**Background**
Packing plants at the end of a carton line still stack pallets by hand, which is slow and hard on backs. They need a palletizing gantry robot with its own infeed roller conveyor. It takes filled cartons from the line and stacks them on a pallet, which a pallet truck brings and fetches from one long side.

**Goals**
- Handle cartons of up to 20 kg: 380 to 600 mm across the line, 300 to 400 mm along it and 240 to 280 mm high. They are stacked as they arrive, without turning.
- Fill a 1,200 × 1,200 × 165 mm pallet out to its edges, to 1.2 m above the floor.
- Stack four cartons a minute, including the farthest corner of the first layer.
- Carry a rated payload of 100 kg at a tool face to ISO 9409-1-125-6-M10, so that other heads can be fitted.
- Travel at 1 m/s horizontally. Accelerate at 1.5 m/s² horizontally and 1 m/s² vertically with the full payload.
- Place a carton within 3 mm.
- Hold the load when power fails, and survive running into any end of travel at full speed.

**Constraints**
- Floor area 6.5 × 3.6 m, conveyor included; 3.5 m under the ceiling with everything raised; 3 t in all, without pallet and cartons.
- A clear opening of 1.5 m at floor level for the pallet truck.
- The line delivers cartons at 655 mm above the floor.
- Indoors, 0 to 45 °C, with carton dust. Supply is 380 V three-phase and air at 6 bar. The site provides a fence, and the control cabinet stands apart.
- 40 machines a year, at a middle price.
- The maker is a steel fabricator and machine builder. Its long mill covers about 3 m in one setting, and the volume doesn't pay for dedicated moulds or dies.

The designer's answer:

**What the brief loads the machine with**

I call the long horizontal travel X, the cross travel Y and the lift Z. Estimated moving masses are 376 kg for the bridge, 130 kg for the carriage with its mast, 61 kg for the ram and 14 kg for the head. With 100 kg of payload, X moves about 680 kg, Y 305 kg and Z 175 kg.

Normal motion is mild. The hard cases come with the ram lowered. In an emergency stop of X the two drives can brake with 5,000 N, and 5,000 / 680 gives 7.4 m/s². Running into the X buffers at 1 m/s is harder: a stop in 45 mm averages 11 m/s² and may peak at twice that.

**A fixed frame with a travelling bridge**

A portal on floor rails would put rails and moving legs in the pallet truck's way. Instead, six columns carry two fixed runways and a bridge runs on top. The rows stand 2,650 mm apart. The right bay leaves 2,400 − 430 = 1,970 mm between floor plates.

Columns, runways and bridge share one 200 × 200 × 8 mm S235 tube. A 12 mm wall would add 21 kg/m over 24.8 m, or 520 kg, and break the 3 t limit. An aluminium bridge would be lighter, but over 25 K it would grow 0.7 mm more than the steel ties and push the guides sideways.

With the carriage in mid-span, 2,990 N × 2,650³ / (48EI) bends the bridge 0.15 mm. The left middle column stands 1,000 mm forward, which leaves a 3,400 mm span behind it. About 4,500 N there gives up to 0.48 mm, the frame's largest sag.

**Reaching the row under the runway**

Conveyor and pallet have to share the width between the rows, so the pallet's outer row lies partly under the right runway. A head centred on the ram would need the ram at x = 1,120 mm for 400 mm cartons. The mast's side would then be at 1,280, inside the runway, whose face is at 1,225. I set the head 250 mm to the right of the ram.

The narrowest carton, flush with the pallet's edge, then needs the carriage at 880 mm. The controller's limit is 895 and the buffer is met at 935. The controller must keep the overhanging head clear of the columns.

**A hanging mast and one long ram**

Guides at carriage level would leave the lowered tool face 1.9 m below them. A fixed mast hangs the guide housing lower and cuts this to 1.26 m. In the emergency stop, 114 kg at 1.3 m, with the payload's centre close to the tool face, and the ram's own 61 kg at 0.52 m make 1.33 kN m. Over blocks 147 mm apart, two to a level, and with the direct force added, that is 4.9 kN a block. At the buffers' peak it may reach 15 kN, against 26.5 kN rated. A long screw through each cheek's heel keeps this moment off the mast foot's arms.

A telescopic ram would save headroom but needs a second set of guides. The plain 100 × 100 × 5 mm ram reaches about 3.13 m over its hose when raised, so it fits.

**Four drives on racks**

All axes use module 2 helical racks and 30-tooth pinions, which travel 200 mm a turn at a radius of 31.8 mm.

- **X:** each side has a 1 kW motor and a 10:1 reducer, giving 3.18 × 10 × 0.95 / 0.0318 = 950 N. One drive alone would fall short of the 680 × 1.5 = 1,020 N needed. With the carriage at one end, the nearer side moves about 460 kg and needs 690 N.
- **Y:** the same drive gives 950 N against 305 × 1.5 = 458 N.
- **Z:** 1.5 kW and 15:1 give 2,090 N against 175 × (9.81 + 1) = 1,890 N. The motor's 8 N m brake holds 8 × 15 / 0.0318 = 3,770 N, 2.2 times the weight.

At the peak limits the pinions put 80 N m on reducers rated 100, and 191 N m on one rated 230. Motors at 3,000 rpm give 1 m/s horizontally and 0.67 m/s in the lift.

**Running into the ends**

X brings 340 J, or about 365 J with the rotors, to two 270 J buffers. With the carriage at one end the nearer buffer takes about 240 J. Y brings up to 165 J to one such buffer. Downwards, 39 J of motion, 45 J of weight through the stroke and the rotor come to about 115 J, and two 80 J buffers catch it under the ram's cap. They also carry the ram while its drive is serviced. They won't stop a free fall after a broken shaft. Someone may stand under the ram at the pallet, so before release it needs a spring-closed clamp on its rails that holds well over 175 × 9.81 = 1,720 N whenever the lift drive is off. The blocks leave only 35 mm of rail between them, so the guide housing has to grow to take it; how far, and what that does to mast and ram, is still to be worked out. Upwards, two 50 J buffers take about 70 J.

**True guide faces on welded beams**

Profile rails and racks need straight seats, and welded tube isn't straight. I weld on 16 mm flat bar, stress-relieve and straighten the beam, then mill the bar to 11.5 mm with a datum shoulder. The runway's rail seats come in three lengths of 1,740 mm, 29 screw pitches each, and its rack seats in two of 2,500 mm. Each fits one setting of the mill and keeps the screw pitch across the joints.

Runways and ram have size 25 rails, the bridge size 30. Its rails are only 120 mm apart, and with the ram lowered the X buffers' peak puts (114 × 1.9 + 61 × 1.16 + 57 × 0.49) × 22 / (2 × 0.12) = 28,900 N on each of the carriage's blocks, where the 57 kg are the mast with its guide housing and drive, and the ram's overhang of 300 mm about 2,100 N more. That is 17% over the 26.5 kN of a size 25 block; size 30 is rated 38.7 kN. All rail screws are of class 12.9. One of the bridge's M8 screws takes 35 kN, and so would hold the 31 kN alone; an M6 takes 19 kN.

The ram's rails lie between two milled shoulders. With the datum shoulder alone, the same peak could push a rail away from it with 15 kN a block and shift it. The second shoulder is 5 mm wide and 3.5 mm high. Over a block's 58 mm of steel, 15 kN at half its height bends it to about 113 N/mm², against 235 for S235. The push also tips the rail and pulls 15,000 × 12 / 11.5 = 15,700 N at its screws, which is within what one M6 takes. The 0.1 mm left beside the rail is filled with retaining compound.

Most plates are laser- or plasma-cut, and the joint faces that align the axes are machined after welding. The guide housing is milled 6061, with a shim ground to the measured gap so that the blocks aren't strained. None of this needs dedicated tooling.

**Gripping and feeding cartons**

Ten 80 mm cups stand 125 mm apart in two rows 170 mm apart. The smallest carton covers six, which need 330 × 250 mm. These hold 6 × 170 = 1,020 N, and lifting 20 kg asks 216 N. An emergency stop of X and Y together asks most: with a carton aboard they brake at 5,000 / 600 = 8.3 and 2,500 / 225 = 11.1 m/s², together 13.9, and at a friction of 0.5 that needs 20 × (9.81 + 13.9 / 0.5) = 750 N. Flow valves shut the open cups.

The conveyor has two zones of 13 rollers, each with one 24 V drive roller and round belts, so one carton waits while another is picked. A distance sensor measures the carton's sideways place and Y corrects for it, by up to 50 mm to the left, which saves side guides.

**Leads and oil**

The gantry's supply enters through one connector on the right middle column, 1,710 mm up; the conveyor has its own. Leads climb inside that column and follow the X and Y chains. A small third chain takes air and signal into the ram. Split glands pass the motor plugs, so a lead can be changed with its plug on. Felt pinions oil the racks. The blocks have wipers against dust, and oil reservoirs.

**Assembly and service**

Columns are levelled on jack screws, then the runways go on with rails and racks fitted. Saddles, bridge and carriage follow. Each drive is built on the bench, lowered into mesh, tightened in its slots and dowelled. The lift unit is built round its ram and screwed under the carriage. Head, chains and conveyor come last.

**Check against the brief**

- Carton sizes and 20 kg: met; the smallest, 380 × 300 mm, covers six cups, which hold 1,020 N against 750.
- Pallet filled to its edges: met only if the pallet stands no more than 15 mm too far out, which is what the narrowest carton leaves to the controller's limit. Nothing on the machine locates the pallet, so the site needs floor stops.
- Stack to 1.2 m: met; the cups work from 360 to 1,370 mm. A fourth layer must be laid from the far side, because a carton can't safely pass over it.
- Four a minute: met by calculation. The farthest corner takes 2 × (2.55 + 1.38 + 2.11) s plus 1 s for suction, about 13 s.
- Payload and acceleration: met. X and Y stay within their rated force. In the lift, the motor's rotor and the guides' seals use up most of the margin between 1,890 and 2,090 N, but the drive gives 6,000 N for short times.
- Speed: 1 m/s at 3,000 rpm, to be tested under load, since the motors are rated for 400 V and the supply is 380 V.
- ISO tool face: met, with six M10 threads on a 125 mm circle, an 80 mm bore and a hole for a 10 mm pin.
- Placing within 3 mm: to be tested. Bridge and runway together sag 0.6 mm at most, but cups and cartons give.
- Load held at power failure: the brake holds the ram, but if a shaft behind it breaks the need is missed until the clamp is worked out. The carton hangs on the vacuum. Cartons leak, and a check valve alone would let it run down, so the ejector's suction valve opens without current and keeps drawing while the site's air lasts; it also uses air when the machine is switched off. How long the check valve holds once the air is gone is to be tested.
- Full-speed end stops: missed where a right column or the conveyor stands in the head's way, otherwise to be tested. With the carriage beyond x = 675 mm the head reaches past the columns' face at 1,225 mm, and strikes a column before the buffers are met. The lift's lower buffers let the cups down to 340 mm, so over the conveyor they strike its rollers at 655 mm first. Safe position limits that stop the axes short of columns and conveyor have to be worked out before release. The buffers take the energy if the overtravel sensors have cut the drives first. These trip 30 mm ahead, in the lift 15 mm, which leaves 30 and 22 ms; whether that is enough, and the peak load on guides and mast, are to be tested. By calculation the peak puts 31 kN on the carriage's blocks, rated 38.7, and 15 kN on the ram's, rated 26.5, whose rails are held on both sides. It also bends the mast's top joint with 6,900 N m, which pulls 6,900 / (2 × 0.075) = 46 kN at each of the two far M12 screws. Class 8.8 takes only 49 kN, so these screws must be of class 12.9, which takes 82; the model doesn't set their class yet.
- Floor area: met, 5.89 × 3.22 m of 6.5 × 3.6.
- Ceiling: met, 3.13 m under 3.5.
- Mass: the pieces add up to about 2,720 kg. That is within 3 t, to be weighed.
- Truck opening: met, 1,970 mm for the 1,500 asked.
- Line height: met, 655 mm on levelling feet.
- Supply: 6 bar met, which is what the ejector is made for; 380 V to be tested, as under speed.
- 0 to 45 °C and dust: to be tested.
- Mill's reach and no dedicated tooling: met; no seat is longer than 2,500 mm, and the mill covers 3 m.
- Middle price at 40 a year: not costed; bought parts and shop hours have to be priced before release.

The racks are open, so only the site's fence guards them.

The model doesn't have the ram's clamp yet.

design.py (build123d, millimetres) builds the pieces and their assembly, and ends with product, the parts list, where each made piece names the folder of its shop programs. Part 1 of 4:

FILE: design.py
"""Three-axis carton palletizing gantry with its infeed conveyor.

The bridge travels along the runways (axis X, +y), the carriage along the bridge (axis Y, +x), and the ram lifts (axis Z).
"""
import math
from collections import defaultdict
from itertools import count
from types import SimpleNamespace as Size

from build123d import *


X, Y, Z = Vector(1, 0, 0), Vector(0, 1, 0), Vector(0, 0, 1)
UP, DOWN = (Align.CENTER, Align.CENTER, Align.MIN), (Align.CENTER, Align.CENTER, Align.MAX)

# ---- Threads and fasteners
PITCH = {4: 0.7, 5: 0.8, 6: 1, 8: 1.25, 10: 1.5, 12: 1.75, 16: 2, 20: 2.5}
CLEAR = {4: 4.5, 5: 5.5, 6: 6.6, 8: 9, 10: 11, 12: 13.5, 16: 18, 20: 24}
CAP_HEAD = {4: (7, 3), 5: (8.5, 4), 6: (10, 5), 8: (13, 6), 10: (16, 8), 12: (18, 10), 16: (24, 14)}  # ISO 4762: head, key
NUT = {5: (8, 4.7), 8: (13, 6.8), 16: (24, 14.8)}  # ISO 4032: across flats, height
WASHER_16 = (17, 30, 3)  # ISO 7089: bore, outside, thickness
SUNK_HEAD_8 = 17.92  # ISO 10642
DOWEL = Size(d=8, l=24, tight=7.98, free=8.02)  # ISO 2338, and the reamed holes that it is pressed and slid into
RACK_PIN, FLANGE_PIN = Size(d=6, l=30, tight=5.98, free=6.02), Size(d=10, l=24, tight=9.98, free=10.02)
TOOTHED_WASHER = (6.4, 11, 0.7)  # DIN 6797 A; its teeth are left off
BUTTON_HEAD = {4: (7.6, 2.2, 2.5), 5: (9.5, 2.75, 3), 6: (10.5, 3.3, 4), 8: (14, 4.4, 5)}  # ISO 7380: head, height, key
G14 = Size(d=13.16, pitch=1.337, core=11.8, deep=10.5)  # ISO 228 G1/4 air port

# The controller's limits lie 40 mm (X, Y) and 20 mm (Z) short of the buffers; each buffer has its whole stroke free behind it
ROW_GAP, BAY, LEFT_MIDDLE_Y = 2650, 2400, -1000  # the left middle column stands forward of the right one
BRIDGE_Y, X_ENDS = -470, (-2165, 2165)
CARRIAGE_X, Y_ENDS = 370, (-1000, 935)
RAM_OFFSET, Z_RANGE = 300, (-700, 350)
ROW_X = ROW_GAP / 2
X_RANGE = [end - BRIDGE_Y for end in X_ENDS]
Y_RANGE = [end - CARRIAGE_X for end in Y_ENDS]
Y_MIDDLE = sum(Y_ENDS) / 2

# ---- Columns
BEAM = Size(w=200, h=200, wall=8)  # columns, runways and bridge
HALF = BEAM.w / 2
FLOOR_PLATE = Size(w=430, t=25, r=15, anchors=366)
FOOT = Size(w=320, t=20, r=10, gap=10, screws=256, jacks=192)
FOOT_GUSSET = Size(base=58, h=350, tip=12, t=12, slots=((23, 85, 80, 14), (16, 172, 56, 12)), gap=84)
CAP = Size(w=220, l=460, t=20, stock=25, r=10, screws=(164, 390))
CAP_GUSSET = Size(base=125, h=220, tip=12, t=12, slots=((46, 50, 46, 36), (32, 118, 36, 22)), gap=84)
COLUMN_WINDOW = Size(w=150, h=65, r=10, below=48)
GROMMET = Size(wall=3, lip=1.2, t=3)
TERMINAL = Size(d=12, t=1, barrel=7.6, l=24, lead=5, column=(1860, 1780), bridge=195, carriage=(205, -20))  # earth leads and their screws
FEED = Size(z=1710, window=(112, 35, 3.5), screws=(130, 32), flange=(140, 43, 5), hood=(120, 43, 28))  # size 24B connector, above the head's sweep

# ---- Runways and ties
RUNWAY = Size(l=5300, top=2200, end=12, rail=5200, rail_z=2160, rack=5000, vent=12)
TIE = Size(w=90, h=90, wall=4, l=2772, z=2085, cap=4, vent=6)
TIE_PLATE = Size(w=130, h=160, t=10, screws=(90, 128))
LEDGE = Size(w=25, h=20, t=2, z=2082, pitch=1020, screws=6)
STOP = Size(w=80, l=50, h=76, r=4, y=2590, screw=10, bore=18, screws=(54, 24), sink=34)
X_TRAY = Size(w=170, h=38, t=3, x=270, screws=110, window=(80, 80, 10), window_y=50, drop=40)
TRAY_BRACKET = Size(w=45, h=45, t=5, l=250, hole=25, pad=(80, 64, 5), y=(130, 1370, 2555))
COLUMN_Z = FLOOR_PLATE.t + FOOT.gap + FOOT.t
COLUMN_TOP = RUNWAY.top - BEAM.h - 2 * CAP.t
WINDOW_Z = COLUMN_TOP - COLUMN_WINDOW.below

# ---- Guides and racks
# A welded beam is stress-relieved and straightened to 2 mm; then its seats, flags and pads are milled true, and masked for painting
SEAT = Size(rack=25, stock=16, t=11.5, top=15, lip=7, play=0.1)  # flat bar; the lip is the datum shoulder, the play is beside the lift's rails
X_SEAT = Size(rail=(1740, 3), rack=(2500, 2))  # length and number: a runway is moved along the mill's table for each
RAIL = Size(w=23, h=22, waist=16.6, hole=7, bore=11, sink=9, pitch=60, seat=35, screw=6, screw_l=20)  # size 25 profile rail
BIG_RAIL = Size(w=28, h=26, waist=20.2, hole=9, bore=14, sink=12, pitch=80, seat=40, screw=8, screw_l=25)  # size 30, on the bridge
BLOCK = Size(size=25, h=36, gap=5.5, w=70, body=47, flange=14, l=84, steel=58, screws=(45, 57), screw=8, play=0.1, tank=14, port_z=28.5)  # flanged
BIG_BLOCK = Size(size=30, h=42, gap=6, w=90, body=59, flange=16, l=97, steel=70, screws=(52, 72), screw=10, play=0.1, tank=14, port_z=33.5)
GUIDE_H = SEAT.t + BLOCK.h
GEAR = Size(module=2, pitch=20 / 3, pressure=20, backlash=0.12)  # helical: 30 teeth travel 200 mm
HELIX = math.acos(math.pi * GEAR.module / GEAR.pitch)
FLANK = math.atan(math.tan(math.radians(GEAR.pressure)) / math.cos(HELIX))
RACK = Size(w=24, back=22, hole=14, sink=7, pitch=125, pins=500)  # the lengths of a run are drawn as one rack
PINION = Size(teeth=30, w=25, hub=46, shoulder=14, washer=(40, 8))
FELT = Size(teeth=16, axle=12, offset=82, screw=8, screw_l=32, nipple=12)  # oiling pinion
PINION_R, FELT_R = (wheel.teeth * GEAR.pitch / math.tau for wheel in (PINION, FELT))
SENSOR = Size(d=12, pitch=1, thread=64, l=82, gap=2)  # inductive, M12 x 1
FLAG = Size(w=20, l=120, t=10, stock=12, travel=30, lift=15)  # an overtravel sensor trips so far before its buffer
# At full speed and payload X brings 365 J to two large buffers, Y 165 J to one; the ram 115 J to two catch buffers, 70 J to two small ones
BIG_BUFFER, CATCH_BUFFER, SMALL_BUFFER = Size(d=70, h=70, stud=12, l=25), Size(d=50, h=40, stud=8, l=18), Size(d=40, h=40, stud=8, l=12)
STRIKER = Size(w=70, t=10, screws=28, offset=9)  # the pad that meets a large buffer's whole face
GLAND = Size(d=32, pitch=1.5, thread=10, af=36, h=35, bore=12.4)  # M32 x 1.5, split: a plug passes its hole, and it closes round the lead

# ---- Drives: TRAVEL serves X and Y, LIFT serves Z
CARRIER_H, DRIVE_PLATE_T, PLATE_T, GROUND_T = 60, 10, 20, 19.5  # from the beam's face to the drive plate; plates as milled and as ground
DRIVE_H = CARRIER_H + DRIVE_PLATE_T
MESH_Z = SEAT.t + RACK.w / 2 - DRIVE_H
TRAVEL = Size(name="Travel", ratio=10, base=90, corner=44, body=80, gear_l=90, pilot=68, circle=80, screw=6, shaft=22, key=(6, 6, 3.5), bearing=(30, 55, 17),
              frame=80, motor_l=140, motor_pilot=70, motor_circle=90, rotor=44, stack=70, brake=0, plate=(140, 100), slots=(110, 70), window=(96, 30),
              dowels=((-57, 20), (57, -20)), lead=10)
LIFT = Size(name="Lift", ratio=15, base=115, corner=8, body=100, gear_l=140, pilot=110, circle=130, screw=8, shaft=32, key=(10, 8, 5), bearing=(40, 68, 19),
            frame=100, motor_l=200, motor_pilot=95, motor_circle=115, rotor=54, stack=90, brake=34, plate=(158, 130), slots=(132, 70), window=(116, 12),
            dowels=((-68, -20), (68, 20)), lead=12)
MOTOR = Size(shaft=19, shaft_l=30, flange=10, bearing=(20, 42, 12), stator_z=22, encoder=(44, 20), plug=(20, 44, 20), plug_z=22, lead=13)
CLAMP = Size(d=44, x=14.5, below=22, seat=7, slit=1, access=10)  # the collar on the motor's shaft
KEY_L, PILOT_L, SEAL_T, ADAPTER_T = 32, 8, 2, 16

# ---- Saddles and bridge (x from the runway's middle, y from the bridge's)
SADDLE = Size(w=360, l=640, r=12, drive=(10, -215), sensor=(-50, 295), oiler=(125, -190), blocks=510)
SADDLE_TOP = RUNWAY.top + CARRIER_H
X_STRIKER_Z = SADDLE_TOP - GROUND_T / 2
HANGER = Size(l=120, t=30, z=2100, pocket=(76, 22, 10), screws=80, tie=24)
HANGER_X = HALF + GUIDE_H + HANGER.t / 2
SADDLE_TIE = Size(w=50, h=25, t=5, l=ROW_GAP - 2 * HANGER_X + 24)
BRIDGE_FOOT = Size(w=220, front=-152, rear=265, t=10, stock=15, screws=((-55, -128), (55, -128), (-55, 200), (55, 200)), dowels=((-15, -130), (15, 235)))
BRIDGE = Size(l=ROW_GAP + BEAM.w, z=SADDLE_TOP + BRIDGE_FOOT.t + HALF, rail=2480, rails=120, rack=2240, drive_z=2375)
BRIDGE_END = Size(t=10, front=46, rear=155, window=(84, 36, 8), window_z=28)
HAND_HOLE = Size(w=140, h=90, r=15, z=125, cover=(170, 120, 2), screws=(154, 104))  # every gland lies within a hand's reach of one
FRONT_GUSSET = Size(base=BRIDGE_END.front, h=180, tip=10, t=10, slots=())
REAR_GUSSET = Size(base=BRIDGE_END.rear, h=180, tip=10, t=10, slots=())
Y_STOP = Size(w=95, h=70, t=25, z=2340)
OILER = Size(d=56, stem=60, h=168, outlet=(16, 30))
CHAIN_ARM = Size(x0=136, x1=350, y0=-68, y1=125, t=12, screws=((158, -40), (158, 105)))
COVER = Size(x0=116, x1=350, y0=-22, y1=88, foot=28, h=40, t=2, screws=(220, 320), screw_y=104)
ARM = Size(w=60, h=60, wall=3, x=(-900, 1180), z=2418, way=50, plate=(110, 100, 6), screws=(88, 50))
OUTRIGGER = Size(x=-1220, w=36, z=2290, seat=76)  # reaches round the ram's way to the tray's left end
Y_TRAY = Size(w=110, front=30, back=75, t=3, y=-430, z=2545, rise=-790)
LOOM_Y, LOOM_Z, POWER_GLAND_Z, SIGNAL_GLAND_Z, SENSOR_GLAND_Z = 40, 2296, 2382, 2430, 2340  # cable ways

# ---- Energy chains: links in the half turn, in the fixed run and in the moving run
X_CHAIN = Size(w=150, h=40, pitch=40, turn=8, fixed=34, moving=22, side=8, bar=28, inset=4.5, base=4, screw=5, holes=((0, -50), (0, 50)), comb=(10, 6), gap=4, end=-65)
Y_CHAIN = Size(w=90, h=35, pitch=40, turn=8, fixed=31, moving=18, side=8, bar=18, inset=1, base=4, screw=5, holes=((0, -28), (0, 28)), comb=(10, 4), gap=4, end=95)
Z_CHAIN = Size(w=30, h=22, pitch=30, turn=4, fixed=13, moving=21, side=4, bar=14, inset=0.5, base=3, screw=4, holes=((-8, 0), (2, 0)), comb=(15, 2), gap=5, end=2685, x=145)
for chain in (X_CHAIN, Y_CHAIN, Z_CHAIN):
    chain.r = chain.pitch / 2 / math.sin(math.pi / 2 / chain.turn)
    chain.bend = chain.end - chain.moving * chain.pitch  # along the travel: the bend's centre
    chain.anchor = chain.bend + (chain.fixed + 0.6) * chain.pitch  # the fixed end's screws
    chain.tow = chain.end + 0.6 * chain.pitch  # the moving end's screws
X_CHAIN_Z = SADDLE_TOP + CHAIN_ARM.t + X_CHAIN.h / 2 - X_CHAIN.r
X_TRAY_Z = X_CHAIN_Z - X_CHAIN.r - X_CHAIN.h / 2 - X_TRAY.t
Y_CHAIN_Z = Y_TRAY.z + Y_TRAY.t + Y_CHAIN.h / 2 + Y_CHAIN.r

# ---- Carriage (x from the ram's axis, y from the bridge's middle)
CARRIAGE_Z = BRIDGE.z + HALF + SEAT.t + BIG_BLOCK.h
CARRIAGE_TOP = CARRIAGE_Z + GROUND_T
CARRIAGE = Size(left=-255, right=275, tail=415, front=-362, rear=HALF + CARRIER_H, notch=(-138, 165), tail_y=(-140, 60), blocks=300, way=50)
APRON = Size(w=220, z=2300, screws=(-90, -30, 30, 90), sensor=(80, 2322))
HOOD = Size(w=100, h=150, wall=5, l=131, x=(-200, 220), y=-287, lid=3, door=(54, 36), window=(36, 100), guard=(34, 98, 120))
PUMP_HOOD = Size(w=100, h=150, wall=5, l=77, x=360, y=-55, window=(64, 36), slot=(12, 44))
HOOD_LUG = Size(w=22, l=26, t=8, screws=78)
HOOD_TAB = Size(w=44, h=44, t=8, x=-20)
GUARD = Size(x0=-178, x1=270, h=134, t=5)
CHAIN_POST = Size(w=60, z=2628, t=5, reach=112, screws=(2638, 2660))
PUMP = Size(d=80, h=66, outlet=(48, 28), lines=16)
HOLDER = Size(w=50, h=30, l=14, wall=3, stud=10, across=((220, -110), (-214, -110)), along=((0, 0), (0, HALF)))  # cable holders
IO_MODULE = Size(w=64, l=100, h=30, screws=80, sockets=(-21, -7, 7, 21), socket_z=20)

# ---- Mast, guide housing and ram (x and y from the ram's axis)
RAM = Size(w=100, h=100, wall=5, z=1335, rail=1360, rail_z=2030, rail_y=-20, rack=1240, rack_z=2010, plate=12, way=40, screws=60)
CHEEK_X, BACK_Y = RAM.w / 2 + GUIDE_H, RAM.h / 2 + CARRIER_H - PLATE_T
STOP_PLATE = Size(w=340, front=-110, t=12, notch=(88, -56), buffer_y=-80, screws=(-20, 60))
STOP_PLATE_Z = RAM.z + Z_RANGE[1] + SMALL_BUFFER.h
HOUSING = Size(z0=STOP_PLATE_Z + STOP_PLATE.t, z1=1970, front=-62, rear=150, blocks=(1780, 1927), drive=(-16, 1875), sensor=(28, 1836),
               back_screws=(1755, 1805, 1950), top_screws=(-6, 30, 70), dowel_y=50)
HEEL = Size(root=BACK_Y + PLATE_T + 8, h=75, r=11, screw_y=138)  # each cheek is screwed up under the mast, so that the foot's arms don't take the ram's moment
END_PLATE_STOCK = 25  # mast head and ram foot are faced square from it after welding
SHIM = Size(t=2, stock=2.5)  # ground to the gap that is measured once the cheeks are on their blocks
COLLAR = Size(w=320, h=96, z=1914, screws=(1880, 1927), pocket=(26, 34, 6))
MAST = Size(w=250, h=100, wall=6, x=35, y=BACK_Y + 50, screws=(190, 50), dowels=144, way=(100, 50, 12), glands=(2025, 2070))
MAST_FOOT = Size(left=-125, right=172, rear=202, buffer=(113, -42))
MAST_Z, MAST_TOP = HOUSING.z1 + GROUND_T, CARRIAGE_Z - GROUND_T
BACKING = Size(x0=50, x1=160, z0=1995, z1=2497, t=2, screws=((70, 2015), (110, 2015)))
RAM_TOP = MAST_Z + CATCH_BUFFER.h - Z_RANGE[0]  # long enough to lay a first layer, and so a little above the hoods
RAM_CAP = Size(w=264, ear=(-58, -22), neck=95, t=20, lug=(30, 44, 8))
Z_CHAIN_Y = BACK_Y - BACKING.t - Z_CHAIN.h / 2 - Z_CHAIN.r
LUG_Y = Z_CHAIN_Y - Z_CHAIN.r + Z_CHAIN.h / 2

# ---- Suction head
RAM_FOOT = Size(w=280, l=200, r=10)
TOOL_FLANGE = Size(w=160, h=20, screws=130, bore=18, sink=11, dowels=((-68, 0), (36, 68)))
TOOL_FACE = Size(circle=125, screws=6, pilot=80)  # ISO 9409-1-125-6-M10, with its pin on +x
RING = Size(seat=60, spigot=60.07, collar=79.98, h=7, bore=44, chamfer=1)  # pressed into the head plate, it enters the flange's pilot bore
HEAD_X = 250  # the cups stand to the right of the ram, and so reach the pallet's row under the runway
HEAD_PLATE = Size(w=500, l=200, t=12, r=10, x=150)
POST = Size(w=40, l=50, h=90, x=125, y=42, screws=26)
BAR = Size(w=30, h=40, l=600, y=85, bore=8, bore_z=14, screw_z=31, screws=24, cross=(POST.x, 280), cups=5, cup_pitch=125, inlet=160)
CROSS_BAR = Size(w=40, l=2 * BAR.y - BAR.w)
STEM = Size(sleeve=(20, 28), rod=12, l=54)  # a stem gives 10 mm on the carton; it is drawn stiff, at full length
CUP = Size(d=80, h=54, neck=10, wall=4, post=13, fold=54, hexagon=6)  # a flow valve in its fitting shuts a cup that a small carton leaves open
EJECTOR = Size(w=30, l=110, h=60, port_z=15, inlets=(-6, 6))
HEAD_PLATE_Z = RAM.z - GROUND_T - TOOL_FLANGE.h - HEAD_PLATE.t
BAR_Z = HEAD_PLATE_Z - POST.h - BAR.h
CUP_Z = BAR_Z - STEM.l - CUP.hexagon - CUP.h

# ---- Conveyor, pallet and cartons
CONVEYOR = Size(x=-660, y=-1450, between=550, section=1690, stands=7, stand_pitch=500, leg_x=300)
CHANNEL = Size(h=105, flange=45, t=4, z=540, card=(100, 26), holes=(325, 780), hole_z=40)
ROLLER = Size(d=76, l=540, pitch=130, count=13, z=617, axle=11, journal=15, head=(52, -238), grooves=(-262, -252), belt=5, motor=(46, -195, 20))
BELT_GUARD = Size(l=1616, t=2, reach=34, skirt=50, notch=58, screws=(500, 4))  # its skirt shuts the gaps between the rollers' heads
LEG = Size(w=50, h=50, wall=3, z=60, plate=(60, 124, 5), screws=94, nut=8)
STRETCHER = Size(w=40, h=40, wall=3, z=285)
STAND_GUSSET = Size(base=50, h=50, tip=6, t=4, slots=())
KNEE_GUSSET = Size(base=36, h=50, tip=6, t=4, slots=(), x=17)
LEG_FOOT = Size(w=90, l=114, t=8, stud=90, anchor=(31, 43), boss=(36, 14), collar=(22, 4, 11), hexagon=(22, 16, 26))
LINK_PLATE = Size(l=104, h=140, screws=(745, 798))
END_STOP = Size(w=35, h=35, t=4, l=640, y=830, hole=20)
CARD = Size(l=120, w=40, h=35)
EYE = Size(w=20, l=30, h=52, stud=15)  # one looks over the stop, one across the infeed zone's end
EYE_BRACKET = Size(w=44, t=5, y=650, inner=12, outer=205, eye=185, screws=24)  # at the pick it carries a sensor that measures the carton's side
E_STOP = Size(y=-715, z=600, w=68, h=53, screws=(40, 54), head=40, rise=39)  # on the infeed end, which stands outside the fence
LINE_FEED = Size(y=-585, z=580, flange=(112, 43, 4), hood=(82, 43, 52))  # size 6B connector
PALLET = Size(w=1200, x=720, y=-1380, board=22, block=(145, 145, 99), deck=(7, 130))
CARTON, FEED_CARTON, LONG_CARTON = (376, 292, 285), (400, 550, 310), (700, 330, 295)
STACK, CARTON_GAP, FEED_Y, FEED_STEPS = (3, 4, 2), 5, (270, -395, -1060), (1110, 110, 110)


# ======== Features that many pieces share

def at(x=0, y=0, z=0, up=Z, along=None):
    """A place whose z points along up, and whose x along along."""
    return Location(Plane((x, y, z), x_dir=along or (Y if abs(up.X) > 0.9 else X), z_dir=up))


def four(dx, dy, x=0, y=0):
    return [(x + i * dx / 2, y + j * dy / 2) for i in (-1, 1) for j in (-1, 1)]


def row(pitch, number, middle=0):
    return [middle + pitch * (k - (number - 1) / 2) for k in range(number)]


def on_circle(d):
    return four(d / math.sqrt(2), d / math.sqrt(2))


def on(face, points):
    return [face * Pos(u, v) for u, v in points]


def holes(d, places, depth=None):
    with Locations(*places):
        if depth:
            Cylinder(d / 2, depth, align=DOWN, mode=Mode.SUBTRACT)
        else:
            Hole(d / 2)


def blind_threads(d, places, depth):
    """Tapped to depth, and drilled three pitches deeper."""
    holes(d, places, depth)
    holes(round(d - PITCH[d], 1), places, depth + 3 * PITCH[d])


def outline(points, plane=Plane.XY, r=0):
    with BuildSketch(plane) as sketch:
        with BuildLine():
            Polyline(*points, close=True)
        make_face()
        if r:
            fillet(sketch.vertices(), r)
    return sketch.sketch


def rounded(w, l, r, plane=Plane.XY):
    with BuildSketch(plane) as sketch:
        RectangleRounded(w, l, r)
    return sketch.sketch


def hollow_section(size, plane=Plane.XY):
    with BuildSketch(plane) as sketch:
        RectangleRounded(size.w, size.h, 2 * size.wall)
        RectangleRounded(size.w - 2 * size.wall, size.h - 2 * size.wall, size.wall, mode=Mode.SUBTRACT)
    return sketch.sketch


def angle_section(size, plane):
    return outline([(0, 0), (size.w, 0), (size.w, size.t), (size.t, size.t), (size.t, size.h), (0, size.h)], plane)


def folded_section(middle_line, t, x=0):
    """Sheet folded about lines along x, with an inside radius of one thickness."""
    with BuildSketch(Plane.YZ.offset(x)) as sketch:
        with BuildLine():
            FilletPolyline(*middle_line, radius=1.5 * t)
        trace(line_width=t)
    return sketch.sketch


def pocket(place, w, l, r, depth):
    extrude(rounded(w, l, r, Plane(place)), amount=-depth, mode=Mode.SUBTRACT)


def hexagon(af, z=0):
    with BuildSketch(Plane.XY.offset(z)) as sketch:
        RegularPolygon(af / 2, 6, major_radius=False)
    return sketch.sketch


def round_step(d, z0, z1, mode=Mode.ADD):
    with Locations((0, 0, z0)):
        Cylinder(d / 2, z1 - z0, align=UP, mode=mode)


def rail_holes(length, size=RAIL):
    return row(size.pitch, int((length - 30) // size.pitch) + 1)


def rack_holes(length):
    return row(RACK.pitch, math.ceil(length / RACK.pitch))


def rack_pins(length):
    return row(RACK.pins, length // RACK.pins)


# ======== Columns

def make_floor_plate():
    with BuildPart() as plate:
        extrude(rounded(FLOOR_PLATE.w, FLOOR_PLATE.w, FLOOR_PLATE.r), amount=FLOOR_PLATE.t)
        holes(CLEAR[20], four(FLOOR_PLATE.anchors, FLOOR_PLATE.anchors))
        holes(16, four(FOOT.screws, FOOT.screws))
    return plate.part


def make_foot_plate():
    with BuildPart() as plate:
        extrude(rounded(FOOT.w, FOOT.w, FOOT.r), amount=FOOT.t)
        holes(CLEAR[16], four(FOOT.screws, FOOT.screws))
        holes(16, four(FOOT.screws, FOOT.jacks))  # jack screws level the column; the screw beside each is then drawn to 50 N m
    return plate.part


def make_gusset(size):
    """Stands in the XZ plane with its square corner at the origin."""
    with BuildPart() as gusset:
        with BuildSketch(Plane.XZ):
            Polygon((0, 0), (size.base, 0), (size.base, size.tip), (size.tip, size.h), (0, size.h), align=None)
            for x, z, length, width in size.slots:
                with Locations((x, z)):
                    SlotOverall(length, width, rotation=90, mode=Mode.SUBTRACT)
        extrude(amount=size.t / 2, both=True)
    return gusset.part


def make_foot_gusset():
    return make_gusset(FOOT_GUSSET)


def make_cap_gusset():
    return make_gusset(CAP_GUSSET)


def make_column_tube():
    with BuildPart() as tube:
        extrude(hollow_section(BEAM), amount=COLUMN_TOP - COLUMN_Z)
        for side in (-1, 1):
            pocket(at(side * HALF, 0, WINDOW_Z - COLUMN_Z, X * side), COLUMN_WINDOW.w, COLUMN_WINDOW.h, COLUMN_WINDOW.r, BEAM.wall)
    return tube.part


def make_feed_column_tube():
    connector = at(0, HALF, FEED.z - COLUMN_Z, Y)
    with BuildPart() as tube:
        add(make_column_tube())
        pocket(connector, *FEED.window, BEAM.wall)
        holes(4, on(connector, four(*FEED.screws)), BEAM.wall)
        for d, z in zip((GLAND.d, 6), TERMINAL.column):
            holes(d, [at(0, HALF, z - COLUMN_Z, Y)], BEAM.wall)
    return tube.part


def make_cap_plate(hole=CLEAR[16]):
    with BuildPart() as plate:
        extrude(rounded(CAP.w, CAP.l, CAP.r), amount=CAP.t)
        holes(hole, four(*CAP.screws))
    return plate.part


def make_runway_pad():
    return make_cap_plate(hole=16)


# ======== Runways, ties and tray

def ledge_holes():
    return row(LEDGE.pitch, LEDGE.screws)


def make_runway_tube():
    with BuildPart() as tube:
        extrude(hollow_section(BEAM, Plane.XZ), amount=RUNWAY.l / 2 - RUNWAY.end, both=True)
        for side in (-1, 1):
            holes(STOP.screw, on(at(0, side * STOP.y, HALF), four(*STOP.screws)), BEAM.wall)
            holes(5, [at(side * HALF, y, LEDGE.z + 0.6 * LEDGE.h - RUNWAY.top + HALF, X * side) for y in ledge_holes()], BEAM.wall)
    return tube.part


def make_runway_end_plate():
    with BuildPart() as plate:
        extrude(rounded(BEAM.w, BEAM.h, 2 * BEAM.wall), amount=RUNWAY.end)
        holes(10, four(*TIE_PLATE.screws, y=TIE.z - RUNWAY.top + HALF))
        holes(RUNWAY.vent, [(0, 0)])  # vents the beam while it is welded and stress-relieved; the tie covers it
    return plate.part


def seat_section(width, shoulder):
    """The screws stand on y = 0, and the datum shoulder on their -y side."""
    back = -shoulder - SEAT.lip
    return outline([(back, 0), (back + width, 0), (back + width, SEAT.t), (-shoulder, SEAT.t), (-shoulder, SEAT.top), (back, SEAT.top)], Plane.YZ)


def make_rail_seat(length, size=RAIL):
    with BuildPart() as seat:
        extrude(seat_section(size.seat, size.w / 2), amount=length / 2, both=True)
        holes(size.screw, [(x, 0) for x in rail_holes(length, size)])
    return seat.part


def make_rack_seat(length):
    with BuildPart() as seat:
        extrude(seat_section(SEAT.rack, RACK.back - RACK.hole), amount=length / 2, both=True)
        holes(6, [(x, 0) for x in rack_holes(length)])
        holes(RACK_PIN.tight, [(x, 0) for x in rack_pins(length)])
    return seat.part


def make_x_rail_seat():
    return make_rail_seat(X_SEAT.rail[0])


def make_y_rail_seat():
    return make_rail_seat(BRIDGE.rail, BIG_RAIL)


def make_z_rail_seat():
    """A second shoulder holds the rail's free side in a crash; the play beside the rail is filled with retaining compound."""
    free, edge = RAIL.w / 2 + SEAT.play, RAIL.seat - RAIL.w / 2 - SEAT.lip
    with BuildPart() as seat:
        add(make_rail_seat(RAM.rail))
        extrude(outline([(free, SEAT.t), (edge, SEAT.t), (edge, SEAT.top), (free, SEAT.top)], Plane.YZ), amount=RAM.rail / 2, both=True)
    return seat.part


def make_x_rack_seat():
    return make_rack_seat(X_SEAT.rack[0])


def make_y_rack_seat():
    return make_rack_seat(BRIDGE.rack)


def make_z_rack_seat():
    return make_rack_seat(RAM.rack)


def make_sensor_flag():
    with BuildPart() as flag:
        extrude(rounded(FLAG.l, FLAG.w, 2), amount=FLAG.t)
    return flag.part


def make_drip_ledge():
    with BuildPart() as ledge:
        extrude(angle_section(LEDGE, Plane.YZ), amount=RUNWAY.rail / 2, both=True)
        holes(CLEAR[6], [at(x, LEDGE.t, 0.6 * LEDGE.h, Y) for x in ledge_holes()], LEDGE.t)
    return ledge.part


def make_stop_block():
    with BuildPart() as block:
        extrude(rounded(STOP.w, STOP.l, STOP.r), amount=STOP.h)
        with Locations(*on(at(z=STOP.h), four(*STOP.screws))):
            CounterBoreHole(CLEAR[STOP.screw] / 2, STOP.bore / 2, STOP.sink)
        blind_threads(BIG_BUFFER.stud, [at(0, -STOP.l / 2, X_STRIKER_Z - STRIKER.offset - RUNWAY.top, -Y)], BIG_BUFFER.l + 3)
    return block.part


def make_striker_pad():
    """Its screws stand on y = 0, and the buffer's axis on their -y side."""
    s = STRIKER
    with BuildPart() as pad:
        extrude(rounded(s.w, s.w, 6, Plane((0, -s.offset, 0))), amount=s.t)
        with Locations(*[(x, 0, s.t) for x in row(s.screws, 2)]):
            CounterSinkHole(CLEAR[8] / 2, SUNK_HEAD_8 / 2, counter_sink_angle=90)
    return pad.part


def make_tie_tube():
    with BuildPart() as tube:
        extrude(hollow_section(TIE, Plane.YZ), amount=TIE.l / 2, both=True)
        holes(TIE.vent, [at(0, 0, -TIE.h / 2, -Z)], TIE.wall)  # vent
    return tube.part


def make_tie_cap():
    with BuildPart() as cap:
        extrude(rounded(TIE.w, TIE.h, 2 * TIE.wall), amount=TIE.cap)
    return cap.part


def make_tie_plate():
    with BuildPart() as plate:
        extrude(rounded(TIE_PLATE.w, TIE_PLATE.h, 8), amount=TIE_PLATE.t)
        holes(CLEAR[10] + 1, four(*TIE_PLATE.screws))
    return plate.part


def make_tray_bracket():
    """An angle along x; the tray lies on its face z = 0, and the legs point to +y and +z."""
    with BuildPart() as bracket:
        extrude(angle_section(TRAY_BRACKET, Plane.YZ), amount=TRAY_BRACKET.l, dir=X)
        holes(6, [(x, TRAY_BRACKET.hole) for x in row(X_TRAY.screws, 2, X_TRAY.w / 2)])
    return bracket.part


def make_bracket_pad():
    with BuildPart() as pad:
        extrude(rounded(*TRAY_BRACKET.pad[:2], 5), amount=TRAY_BRACKET.pad[2])  # spreads the bracket's load on the tube's wall
    return pad.part


def trough(w, front, back, t):
    return [((t - w) / 2, front), ((t - w) / 2, t / 2), ((w - t) / 2, t / 2), ((w - t) / 2, back)]


X_TRAY_LINE = trough(X_TRAY.w, X_TRAY.h, X_TRAY.h, X_TRAY.t)


def make_x_chain_tray():
    """One half; the leads drop through the rear half's window."""
    with BuildPart() as tray:
        extrude(folded_section(X_TRAY_LINE, X_TRAY.t), amount=RUNWAY.l / 2, dir=X)
        pocket(at(X_TRAY.window_y, 0, X_TRAY.t), *X_TRAY.window, X_TRAY.t)
        holes(7.5, [(x, y) for x in TRAY_BRACKET.y for y in row(X_TRAY.screws, 2)])
        holes(CLEAR[5], [(-BRIDGE_Y - X_CHAIN.anchor, y) for _, y in X_CHAIN.holes])
    return tray.part


# ======== Saddles and bridge

def drive_seat(size, face, t, felt_side):
    """The window and the holes that a drive and its felt pinion need in the plate that carries them."""
    pocket(face, size.window[0], size.window[0], size.window[1], t)
    holes(8, on(face, four(*size.slots)), t)
    holes(DOWEL.tight, on(face, size.dowels), t)
    holes(CLEAR[FELT.screw], on(face, [(PINION_R - FELT_R, felt_side * FELT.offset)]), t)


def hanger_screws():
    return [(x, y + dy) for x, y in four(2 * HANGER_X, SADDLE.blocks) for dy in row(HANGER.screws, 2)]


def make_saddle_plate():
    with BuildPart() as plate:
        extrude(rounded(SADDLE.w, SADDLE.l, SADDLE.r), amount=GROUND_T)
        drive_seat(TRAVEL, at(*SADDLE.drive, GROUND_T), GROUND_T, -1)
        holes(CLEAR[10], hanger_screws())
        holes(12, [*BRIDGE_FOOT.screws, SADDLE.sensor])
        holes(DOWEL.tight, BRIDGE_FOOT.dowels)
        holes(8, CHAIN_ARM.screws)
        holes(10, [(side * SADDLE.oiler[0], SADDLE.oiler[1]) for side in (-1, 1)])
        blind_threads(8, [at(x, y, GROUND_T / 2, Y * y) for x, y in four(STRIKER.screws, SADDLE.l)], 12)
    return plate.part


def make_saddle_hanger():
    """Lies on its guide block at z = 0, the rail along x; +y is up."""
    top, bottom = SADDLE_TOP - GROUND_T - RUNWAY.rail_z, HANGER.z - RUNWAY.rail_z
    with BuildPart() as hanger:
        extrude(rounded(HANGER.l, top - bottom, 3, Plane((0, (top + bottom) / 2, 0))), amount=HANGER.t)
        for y in row(BLOCK.screws[1], 2):
            pocket(at(0, y, HANGER.t), *HANGER.pocket[:2], 9, HANGER.pocket[2])
        holes(CLEAR[8], four(*BLOCK.screws))
        blind_threads(10, [at(x, top, HANGER.t / 2, Y) for x in row(HANGER.screws, 2)], 19)
        blind_threads(6, [at(x, bottom, HANGER.t / 2, -Y) for x in row(HANGER.tie, 2)], 11)
    return hanger.part


def make_saddle_tie():
    w, h, t = SADDLE_TIE.w, SADDLE_TIE.h, SADDLE_TIE.t
    with BuildPart() as tie:
        Box(SADDLE_TIE.l, w, h, align=UP)
        with Locations((0, 0, t)):
            Box(SADDLE_TIE.l, w - 2 * t, h, align=UP, mode=Mode.SUBTRACT)
        holes(7, four(ROW_GAP - 2 * HANGER_X, HANGER.tie))
    return tie.part


PLUG_X = TRAVEL.frame / 2 + MOTOR.plug[0] / 2


def bridge_glands(side):
    """Motor power, encoder and sensor leads leave the bridge here, and on the right its earth lead."""
    x = side * ROW_X
    return [at(x + SADDLE.drive[0] + PLUG_X, -HALF, POWER_GLAND_Z, -Y), at(x + SADDLE.drive[0] + PLUG_X, -HALF, SIGNAL_GLAND_Z, -Y),
            at(x + SADDLE.sensor[0], HALF, SENSOR_GLAND_Z, Y)] + [at(x, HALF, SENSOR_GLAND_Z, Y)] * (side > 0)


def make_bridge_tube():
    with BuildPart() as tube:
        extrude(hollow_section(BEAM, Plane.YZ), amount=BRIDGE.l / 2, both=True)
        holes(GLAND.d, [Pos(0, 0, -BRIDGE.z) * place for side in (-1, 1) for place in bridge_glands(side)], BEAM.wall)
        holes(ARM.way, [at(ARM.x[1], -HALF, ARM.z - BRIDGE.z, -Y)], BEAM.wall)
    return tube.part


def make_bridge_foot():
    with BuildPart() as plate:
        extrude(rounded(BRIDGE_FOOT.w, BRIDGE_FOOT.rear - BRIDGE_FOOT.front, 8, Plane((0, (BRIDGE_FOOT.rear + BRIDGE_FOOT.front) / 2, 0))), amount=BRIDGE_FOOT.t)
        holes(CLEAR[12], BRIDGE_FOOT.screws)
        holes(DOWEL.free, BRIDGE_FOOT.dowels)
        holes(6, [(0, TERMINAL.bridge)])
    return plate.part


def make_bridge_end_plate():
    front, rear, t = -HALF - BRIDGE_END.front, HALF + BRIDGE_END.rear, BRIDGE_END.t
    with BuildPart() as plate:
        extrude(outline([(front, 0), (rear, 0), (rear, t), (HALF, BEAM.h), (-HALF, BEAM.h), (front, t)]), amount=t / 2, both=True)
        pocket(at(LOOM_Y, BRIDGE_END.window_z, t / 2), *BRIDGE_END.window, t)  # cable way
        pocket(at(0, HAND_HOLE.z, t / 2), HAND_HOLE.w, HAND_HOLE.h, HAND_HOLE.r, t)
        holes(5, four(*HAND_HOLE.screws, y=HAND_HOLE.z))
    return plate.part


def make_hand_hole_cover():
    with BuildPart() as cover:
        extrude(rounded(*HAND_HOLE.cover[:2], 8), amount=HAND_HOLE.cover[2])
        holes(6, four(*HAND_HOLE.screws))
    return cover.part


def make_front_gusset():
    return make_gusset(FRONT_GUSSET)


def make_rear_gusset():
    return make_gusset(REAR_GUSSET)


def make_y_stop_lug():
    with BuildPart() as lug:
        extrude(rounded(Y_STOP.w, Y_STOP.h, 3, Plane((Y_STOP.w / 2, 0, 0))), amount=Y_STOP.t / 2, both=True)
        holes(BIG_BUFFER.stud, [(CARRIER_H - PLATE_T / 2 + STRIKER.offset, 0)])
    return lug.part


ARM_L, RISER_L = -Y_TRAY.y - HALF, Y_TRAY.z - ARM.plate[2] - ARM.z


def mitred_channel(length):
    """Along z from its square end, its back on y = 0. It is open toward the inside of the elbow, so that the leads bend round no edge."""
    with BuildPart() as channel:
        with BuildSketch():
            Rectangle(ARM.w, ARM.h, align=(Align.CENTER, Align.MIN))
            with Locations((0, ARM.wall)):
                Rectangle(ARM.w - 2 * ARM.wall, ARM.h, align=(Align.CENTER, Align.MIN), mode=Mode.SUBTRACT)
        extrude(amount=length + ARM.h)
        split(bisect_by=Plane((0, ARM.h / 2, length), z_dir=(0, -1, -1)))
    return channel.part


def make_tray_arm():
    return mitred_channel(ARM_L)


def make_tray_riser():
    return mitred_channel(RISER_L)


def make_tray_outrigger():
    o = OUTRIGGER
    front, rear, right = Y_TRAY.y - o.seat / 2, Y_TRAY.y + o.seat / 2, ARM.x[0] + o.seat / 2
    with BuildPart() as plate:
        extrude(outline([(o.x, front), (right, front), (right, rear), (o.x + o.w, rear), (o.x + o.w, -HALF), (o.x, -HALF)], r=3), amount=PLATE_T, dir=Z)
    return plate.part


def make_tray_post():
    with BuildPart() as tube:
        extrude(hollow_section(ARM), amount=Y_TRAY.z - ARM.plate[2] - OUTRIGGER.z - PLATE_T)
    return tube.part


def make_riser_plate():
    with BuildPart() as plate:
        extrude(rounded(*ARM.plate[:2], 6), amount=ARM.plate[2])
        pocket(at(z=ARM.plate[2]), ARM.way + 3, ARM.way + 3, 6, ARM.plate[2])
        holes(6, four(*ARM.screws))
    return plate.part


Y_TRAY_LINE = trough(Y_TRAY.w, Y_TRAY.front, Y_TRAY.back, Y_TRAY.t)


def make_y_chain_tray():
    left, right = ARM.x[0] - ARM.plate[0] / 2, ARM.x[1] + ARM.plate[0] / 2
    with BuildPart() as tray:
        extrude(folded_section(Y_TRAY_LINE, Y_TRAY.t, left), amount=right - left, dir=X)
        step = [(left, Y_TRAY.front), (Y_TRAY.rise, Y_TRAY.front), (Y_TRAY.rise, Y_TRAY.back), (left, Y_TRAY.back)]
        extrude(outline(step, Plane.XZ), amount=Y_TRAY.w, both=True, mode=Mode.SUBTRACT)
        pocket(at(ARM.x[1], 0, Y_TRAY.t), ARM.way, ARM.way, 6, Y_TRAY.t)
        holes(7.5, [spot for x in ARM.x for spot in four(*ARM.screws, x)])
        holes(CLEAR[5], [(CARRIAGE_X + Y_CHAIN.anchor, y) for _, y in Y_CHAIN.holes])
    return tray.part


def make_chain_arm():
    a = CHAIN_ARM
    with BuildPart() as arm:
        extrude(outline([(a.x0, a.y0), (a.x1, a.y0), (a.x1, a.y1), (a.x0, a.y1)], r=6), amount=a.t, dir=Z)
        holes(CLEAR[8], a.screws)
        holes(5, [(X_TRAY.x + x, X_CHAIN.tow) for _, x in X_CHAIN.holes] + [(x, COVER.screw_y) for x in COVER.screws])
    return arm.part


COVER_LINE = [(COVER.y0, COVER.h - COVER.t / 2), (COVER.y1, COVER.h - COVER.t / 2), (COVER.y1, COVER.t / 2), (COVER.y1 + COVER.foot, COVER.t / 2)]


def make_cable_cover():
    with BuildPart() as cover:
        extrude(folded_section(COVER_LINE, COVER.t, COVER.x0), amount=COVER.x1 - COVER.x0, dir=X)
        holes(CLEAR[5], [(x, COVER.screw_y) for x in COVER.screws])
        pocket(at(CHAIN_ARM.screws[1][0], COVER.y1 + COVER.foot, COVER.t), 20, 38, 8, COVER.t)
    return cover.part


def make_drive_plate(size):
    """The reducer is piloted in it; the slots set the mesh."""
    with BuildPart() as plate:
        extrude(rounded(*size.plate, 8), amount=-DRIVE_PLATE_T)
        holes(size.pilot, [(0, 0)])
        chamfer(plate.faces().sort_by(Axis.Z)[-1].inner_wires()[0].edges(), 0.5)
        holes(CLEAR[size.screw], on_circle(size.circle))
        holes(DOWEL.free, size.dowels)
        with BuildSketch():
            with Locations(*four(*size.slots)):
                SlotOverall(CLEAR[8] + 3, CLEAR[8])
        extrude(amount=-DRIVE_PLATE_T, mode=Mode.SUBTRACT)
    return plate.part


def make_travel_drive_plate():
    return make_drive_plate(TRAVEL)


def make_lift_drive_plate():
    return make_drive_plate(LIFT)


# ======== Carriage

MAST_Y = MAST.y - RAM_OFFSET
HOOD_SPOTS = [(x, HOOD.y) for x in HOOD.x] + [(PUMP_HOOD.x, PUMP_HOOD.y)]
LUG_SCREWS = [(x, HOOD.h / 2 + HOOD_LUG.l - 10) for x in row(HOOD_LUG.screws, 2)]
GUARD_SCREWS = [(x + HOOD.guard[0], z) for x in HOOD.x for z in HOOD.guard[1:]]


def carriage_block_screws():
    return [spot for x, y in four(CARRIAGE.blocks, BRIDGE.rails) for spot in four(*BIG_BLOCK.screws, x, y)]


def make_carriage_plate():
    c, back = CARRIAGE, BACK_Y - RAM_OFFSET
    with BuildPart() as plate:
        extrude(outline([(c.left, c.front), (c.notch[0], c.front), (c.notch[0], back), (c.notch[1], back), (c.notch[1], c.front), (c.right, c.front),
                         (c.right, c.tail_y[0]), (c.tail, c.tail_y[0]), (c.tail, c.tail_y[1]), (c.notch[1], c.rear), (c.left, c.rear)], r=6), amount=GROUND_T, dir=Z)
        holes(CLEAR[10], carriage_block_screws())
        holes(CLEAR[10], [(x, c.rear - PLATE_T / 2) for x in APRON.screws])
        holes(CLEAR[12], four(*MAST.screws, MAST.x, MAST_Y))
        holes(DOWEL.free, [(x, MAST_Y) for x in row(MAST.dowels, 2, MAST.x)])
        pocket(at(MAST.x, MAST_Y, GROUND_T), *MAST.way, GROUND_T)
        holes(6, [(x + u, y + v) for x, y in HOOD_SPOTS for u, v in LUG_SCREWS] + [*HOLDER.across, *HOLDER.along, TERMINAL.carriage])
        holes(5, [(HOOD.x[0], y) for y in row(IO_MODULE.screws, 2, HOOD.y)])
        holes(10, [(PUMP_HOOD.x, PUMP_HOOD.y)])
    return plate.part


def make_drive_apron():
    """In its drive's frame: +x is up, y runs along the bridge."""
    top, bottom = CARRIAGE_Z - BRIDGE.drive_z, APRON.z - BRIDGE.drive_z
    with BuildPart() as apron:
        extrude(rounded(top - bottom, APRON.w, 3, Plane(((top + bottom) / 2, 0, 0))), amount=-PLATE_T)
        drive_seat(TRAVEL, at(), PLATE_T, -1)
        holes(SENSOR.d, [(APRON.sensor[1] - BRIDGE.drive_z, APRON.sensor[0])])
        blind_threads(10, [at(top, y, -PLATE_T / 2, X) for y in APRON.screws], 19)
        blind_threads(8, [at(x, y, -PLATE_T / 2, Y * y) for x, y in four(STRIKER.screws, APRON.w, Y_STOP.z - BRIDGE.drive_z)], 12)
    return apron.part


def hood_door():
    """Open at the bottom, so that the hood lifts off over its leads."""
    w, h = HOOD.door
    return rounded(w, h + 8, 6, Plane(at(0, HOOD.h / 2, h / 2 - 4, Y)))


def make_hood_tube():
    with BuildPart() as tube:
        extrude(hollow_section(HOOD), amount=HOOD.l)
        extrude(hood_door(), amount=-HOOD.wall, mode=Mode.SUBTRACT)
        pocket(at(-5, -HOOD.h / 2, HOOD.window[1], -Y), HOOD.window[0], HOOD.window[0], 6, HOOD.wall)
        holes(5, [at(HOOD.guard[0], -HOOD.h / 2, z, -Y) for z in HOOD.guard[1:]], HOOD.wall)
    return tube.part


def make_pump_hood_tube():
    h = PUMP_HOOD
    with BuildPart() as tube:
        extrude(hollow_section(h), amount=h.l)
        extrude(hood_door(), amount=-h.wall, mode=Mode.SUBTRACT)
        pocket(at(h.w / 2, 0, 0.4 * h.l, X), *h.window, 6, h.wall)
        pocket(at(-0.3 * h.w, -h.h / 2, h.l / 2, -Y), *h.slot, 5.5, h.wall)
    return tube.part


def make_hood_lid():
    with BuildPart() as lid:
        extrude(rounded(HOOD.w, HOOD.h, 2 * HOOD.wall), amount=HOOD.lid)
    return lid.part


def make_cable_hood_lid():
    with BuildPart() as lid:
        add(make_hood_lid())
        holes(CARRIAGE.way, [(0, 0)])
    return lid.part


def make_hood_lug():
    with BuildPart() as lug:
        extrude(rounded(HOOD_LUG.w, HOOD_LUG.l, 2, Plane((0, (HOOD.h + HOOD_LUG.l) / 2, 0))), amount=HOOD_LUG.t)
        holes(7, [(0, LUG_SCREWS[0][1])])
    return lug.part


def make_hood_tab():
    with BuildPart() as tab:
        extrude(rounded(HOOD_TAB.w, HOOD_TAB.h, 2), amount=HOOD_TAB.t / 2, both=True)
    return tab.part


def make_ram_guard():
    with BuildPart() as guard:
        extrude(outline([(GUARD.x0, 0), (GUARD.x1, 0), (GUARD.x1, GUARD.h), (GUARD.x0, GUARD.h)], r=3), amount=GUARD.t, dir=Z)
        holes(6.5, GUARD_SCREWS)
        holes(5, [(Y_CHAIN.tow, z - CARRIAGE_TOP) for z in CHAIN_POST.screws])
    return guard.part


CHAIN_POST_Y, CHAIN_POST_H = CARRIAGE.front - GUARD.t, Y_CHAIN_Z + Y_CHAIN.r - Y_CHAIN.h / 2 - CHAIN_POST.z
CHAIN_POST_LINE = [(-CHAIN_POST.reach, CHAIN_POST_H - CHAIN_POST.t / 2), (-CHAIN_POST.t / 2, CHAIN_POST_H - CHAIN_POST.t / 2), (-CHAIN_POST.t / 2, 0)]


def make_chain_post():
    with BuildPart() as post:
        extrude(folded_section(CHAIN_POST_LINE, CHAIN_POST.t), amount=CHAIN_POST.w / 2, both=True)
        holes(CLEAR[5], [at(0, -CHAIN_POST.t, z - CHAIN_POST.z, -Y) for z in CHAIN_POST.screws], CHAIN_POST.t)
        holes(5, [at(0, Y_TRAY.y - CHAIN_POST_Y + y, CHAIN_POST_H) for _, y in Y_CHAIN.holes], CHAIN_POST.t)
    return post.part


# ======== Mast, guide housing and ram

CHEEK_MIDDLE = CHEEK_X + PLATE_T / 2
LIFT_PLUG_X = HOUSING.drive[0] + LIFT.frame / 2 + MOTOR.plug[0] / 2


def mast_glands():
    """Lift motor power, its encoder and the lift sensor."""
    return [at(LIFT_PLUG_X, MAST.y + MAST.h / 2, z, Y) for z in MAST.glands] + [at(MAST.x - MAST.w / 2, MAST.y, MAST.glands[0], -X)]


def make_mast_tube():
    here = Pos(-MAST.x, -MAST.y, -MAST_Z)
    with BuildPart() as tube:
        extrude(hollow_section(MAST), amount=MAST_TOP - MAST_Z)
        holes(GLAND.d, [here * place for place in mast_glands()], MAST.wall)
        holes(4, [here * at(x, BACK_Y, z, -Y) for x, z in backing_holes()], MAST.wall)
    return tube.part


def make_mast_head():
    with BuildPart() as plate:
        extrude(rounded(MAST.w, MAST.h, 2 * MAST.wall), amount=GROUND_T)
        holes(12, four(*MAST.screws))
        holes(DOWEL.tight, [(x, 0) for x in row(MAST.dowels, 2)])
        pocket(at(z=GROUND_T), MAST.way[0] + 10, MAST.way[1] + 10, MAST.way[2], GROUND_T)  # its edge stands back from the grommet above
    return plate.part


def make_mast_foot():
    f, inner, (x, y), r = MAST_FOOT, STOP_PLATE.notch[0], MAST_FOOT.buffer, CATCH_BUFFER.d / 2
    arm = [(inner, BACK_Y), (inner, y - r), (x + r, y - r), (x + r, y + r), (-f.left, y + r)]
    with BuildPart() as plate:
        extrude(outline([(-u, v) for u, v in reversed(arm)] + arm + [(-f.left, BACK_Y), (f.right, BACK_Y), (f.right, f.rear), (f.left, f.rear)], r=6), amount=GROUND_T, dir=Z)
        holes(CLEAR[10], [(side * CHEEK_MIDDLE, v) for side in (-1, 1) for v in HOUSING.top_screws])
        holes(10, [(side * CHEEK_MIDDLE, HEEL.screw_y) for side in (-1, 1)])
        holes(DOWEL.free, [(side * CHEEK_MIDDLE, HOUSING.dowel_y) for side in (-1, 1)])
        holes(CATCH_BUFFER.stud, [(side * x, y) for side in (-1, 1)])
        holes(CLEAR[10], [(MAST.x + 40, MAST.y)])  # oil line
    return plate.part


def backing_holes():
    return [*BACKING.screws, *((Z_CHAIN.x, Z_CHAIN.anchor + dz) for dz, _ in Z_CHAIN.holes)]


def make_chain_backing():
    b = BACKING
    with BuildPart() as strip:
        extrude(outline([(b.x0, 0), (b.x1, 0), (b.x1, b.z1 - b.z0), (b.x0, b.z1 - b.z0)], r=3), amount=b.t, dir=Z)
        holes(5, [(x, z - b.z0) for x, z in backing_holes()])
    return strip.part


def cheek_screws():
    """As (y, z): into the two guide blocks, and into the back plate."""
    return [spot for z in HOUSING.blocks for spot in four(*BLOCK.screws[::-1], RAM.rail_y, z)], [(BACK_Y + PLATE_T / 2, z) for z in HOUSING.back_screws]


def make_guide_cheek():
    """x runs from front to rear, y up from the housing's underside."""
    h, high = HOUSING, HOUSING.z1 - HOUSING.z0
    root = (HEEL.root, high - HEEL.h)
    with BuildPart() as cheek:
        with BuildSketch() as side:
            Polygon((h.front, 0), (HEEL.root, 0), root, (h.rear, high - HEEL.h), (h.rear, high), (h.front, high), align=None)
            fillet(side.vertices().sort_by_distance(root)[1:], 3)
            fillet(side.vertices().sort_by_distance(root)[0], HEEL.r)
        extrude(amount=PLATE_T / 2, both=True)
        holes(CLEAR[10], [at(HEEL.screw_y, high, 0, Y)], HEEL.h)
        holes(CLEAR[8], [(y, z - h.z0) for group in cheek_screws() for y, z in group])
        holes(SENSOR.d, [(h.sensor[0], h.sensor[1] - h.z0)])
        blind_threads(10, [at(y, high, 0, Y) for y in h.top_screws], 19)
        holes(DOWEL.tight, [at(h.dowel_y, high, 0, Y)], DOWEL.l / 2 + 2)
        holes(7.8, [at(h.dowel_y, high, 0, Y)], DOWEL.l / 2 + 6)
        blind_threads(8, [at(y, 0, 0, -Y) for y in STOP_PLATE.screws] + [at(h.front, z - h.z0, 0, -X) for z in COLLAR.screws], 18)
    return cheek.part


BACK_PLATE_H, HOUSING_MIDDLE = HOUSING.z1 - HOUSING.z0 - 2, (HOUSING.z0 + HOUSING.z1) / 2


def make_guide_back_plate():
    """In the lift drive's frame: +y is down. The shim lies on its +x edge."""
    x, z = HOUSING.drive
    w, middle = 2 * CHEEK_X - SHIM.t, -x - SHIM.t / 2
    with BuildPart() as plate:
        extrude(rounded(w, BACK_PLATE_H, 3, Plane((middle, z - HOUSING_MIDDLE, 0))), amount=-PLATE_T)
        drive_seat(LIFT, at(), PLATE_T, 1)
        blind_threads(8, [at(middle + side * w / 2, z - level, -PLATE_T / 2, X * side) for side in (-1, 1) for level in HOUSING.back_screws], 17)
    return plate.part


def make_fitting_shim():
    with BuildPart() as shim:
        extrude(rounded(PLATE_T - 1, BACK_PLATE_H - 6, 2), amount=SHIM.t)
        holes(CLEAR[8], [(0, z - HOUSING_MIDDLE) for z in HOUSING.back_screws])
    return shim.part

def make_collar_plate():
    with BuildPart() as plate:
        extrude(rounded(COLLAR.w, COLLAR.h, 4), amount=PLATE_T)
        holes(CLEAR[8], [(side * CHEEK_MIDDLE, z - COLLAR.z) for side in (-1, 1) for z in COLLAR.screws])
        pocket(at(22 - COLLAR.w / 2, 0, PLATE_T), *COLLAR.pocket[:2], 9, COLLAR.pocket[2])
    return plate.part


def make_lift_stop_plate():
    s, rear = STOP_PLATE, BACK_Y - 2
    with BuildPart() as plate:
        extrude(outline([(-s.w / 2, s.front), (s.w / 2, s.front), (s.w / 2, s.notch[1]), (-MAST_FOOT.left, s.notch[1]), (-MAST_FOOT.left, rear), (s.notch[0], rear),
                         s.notch, (-s.notch[0], s.notch[1]), (-s.notch[0], rear), (-s.w / 2, rear)], r=6), amount=s.t, dir=Z)
        holes(CLEAR[8], [(side * CHEEK_MIDDLE, y) for side in (-1, 1) for y in s.screws])
        holes(SMALL_BUFFER.stud, [(side * CHEEK_MIDDLE, s.buffer_y) for side in (-1, 1)])
    return plate.part


def make_ram_tube():
    with BuildPart() as tube:
        extrude(hollow_section(RAM), amount=RAM_TOP - RAM.plate - RAM.z)
    return tube.part


def make_ram_top_plate():
    with BuildPart() as plate:
        extrude(rounded(RAM.w, RAM.h, 2 * RAM.wall), amount=RAM.plate)
        holes(RAM.way + 8, [(0, 0)])
        holes(10, four(RAM.screws, RAM.screws))
    return plate.part


def make_ram_cap():
    """Its ears are the lower end stop, on which the ram is set down before its drive is serviced; its arm tows the chain."""
    w, (front, back), neck, half, tip = RAM_CAP.w / 2, RAM_CAP.ear, RAM_CAP.neck, RAM.w / 2, Z_CHAIN.x + Z_CHAIN.w / 2
    with BuildPart() as cap:
        extrude(outline([(-w, front), (w, front), (w, back), (neck, LUG_Y), (tip, LUG_Y), (tip, LUG_Y + 24), (half, half), (-half, half), (-neck, back), (-w, back)], r=3),
                amount=RAM_CAP.t, dir=Z)
        holes(RAM.way, [(0, 0)])
        holes(CLEAR[10], four(RAM.screws, RAM.screws))
    return cap.part


def make_chain_lug():
    w, h, t = RAM_CAP.lug
    with BuildPart() as lug:
        extrude(rounded(w, h, 1, Plane((0, -h / 2, 0))), amount=-t)
        holes(4, [(0, Z_CHAIN.tow + dz - RAM_TOP) for dz, _ in Z_CHAIN.holes])
    return lug.part


def make_ram_foot():
    with BuildPart() as plate:
        extrude(rounded(RAM_FOOT.w, RAM_FOOT.l, RAM_FOOT.r), amount=GROUND_T)
        holes(RAM.way, [(0, 0)])
        holes(10, four(TOOL_FLANGE.screws, TOOL_FLANGE.screws))
        holes(DOWEL.tight, TOOL_FLANGE.dowels)
    return plate.part


# ======== Suction head

TOOL_PIN = (TOOL_FACE.circle / 2, 0)
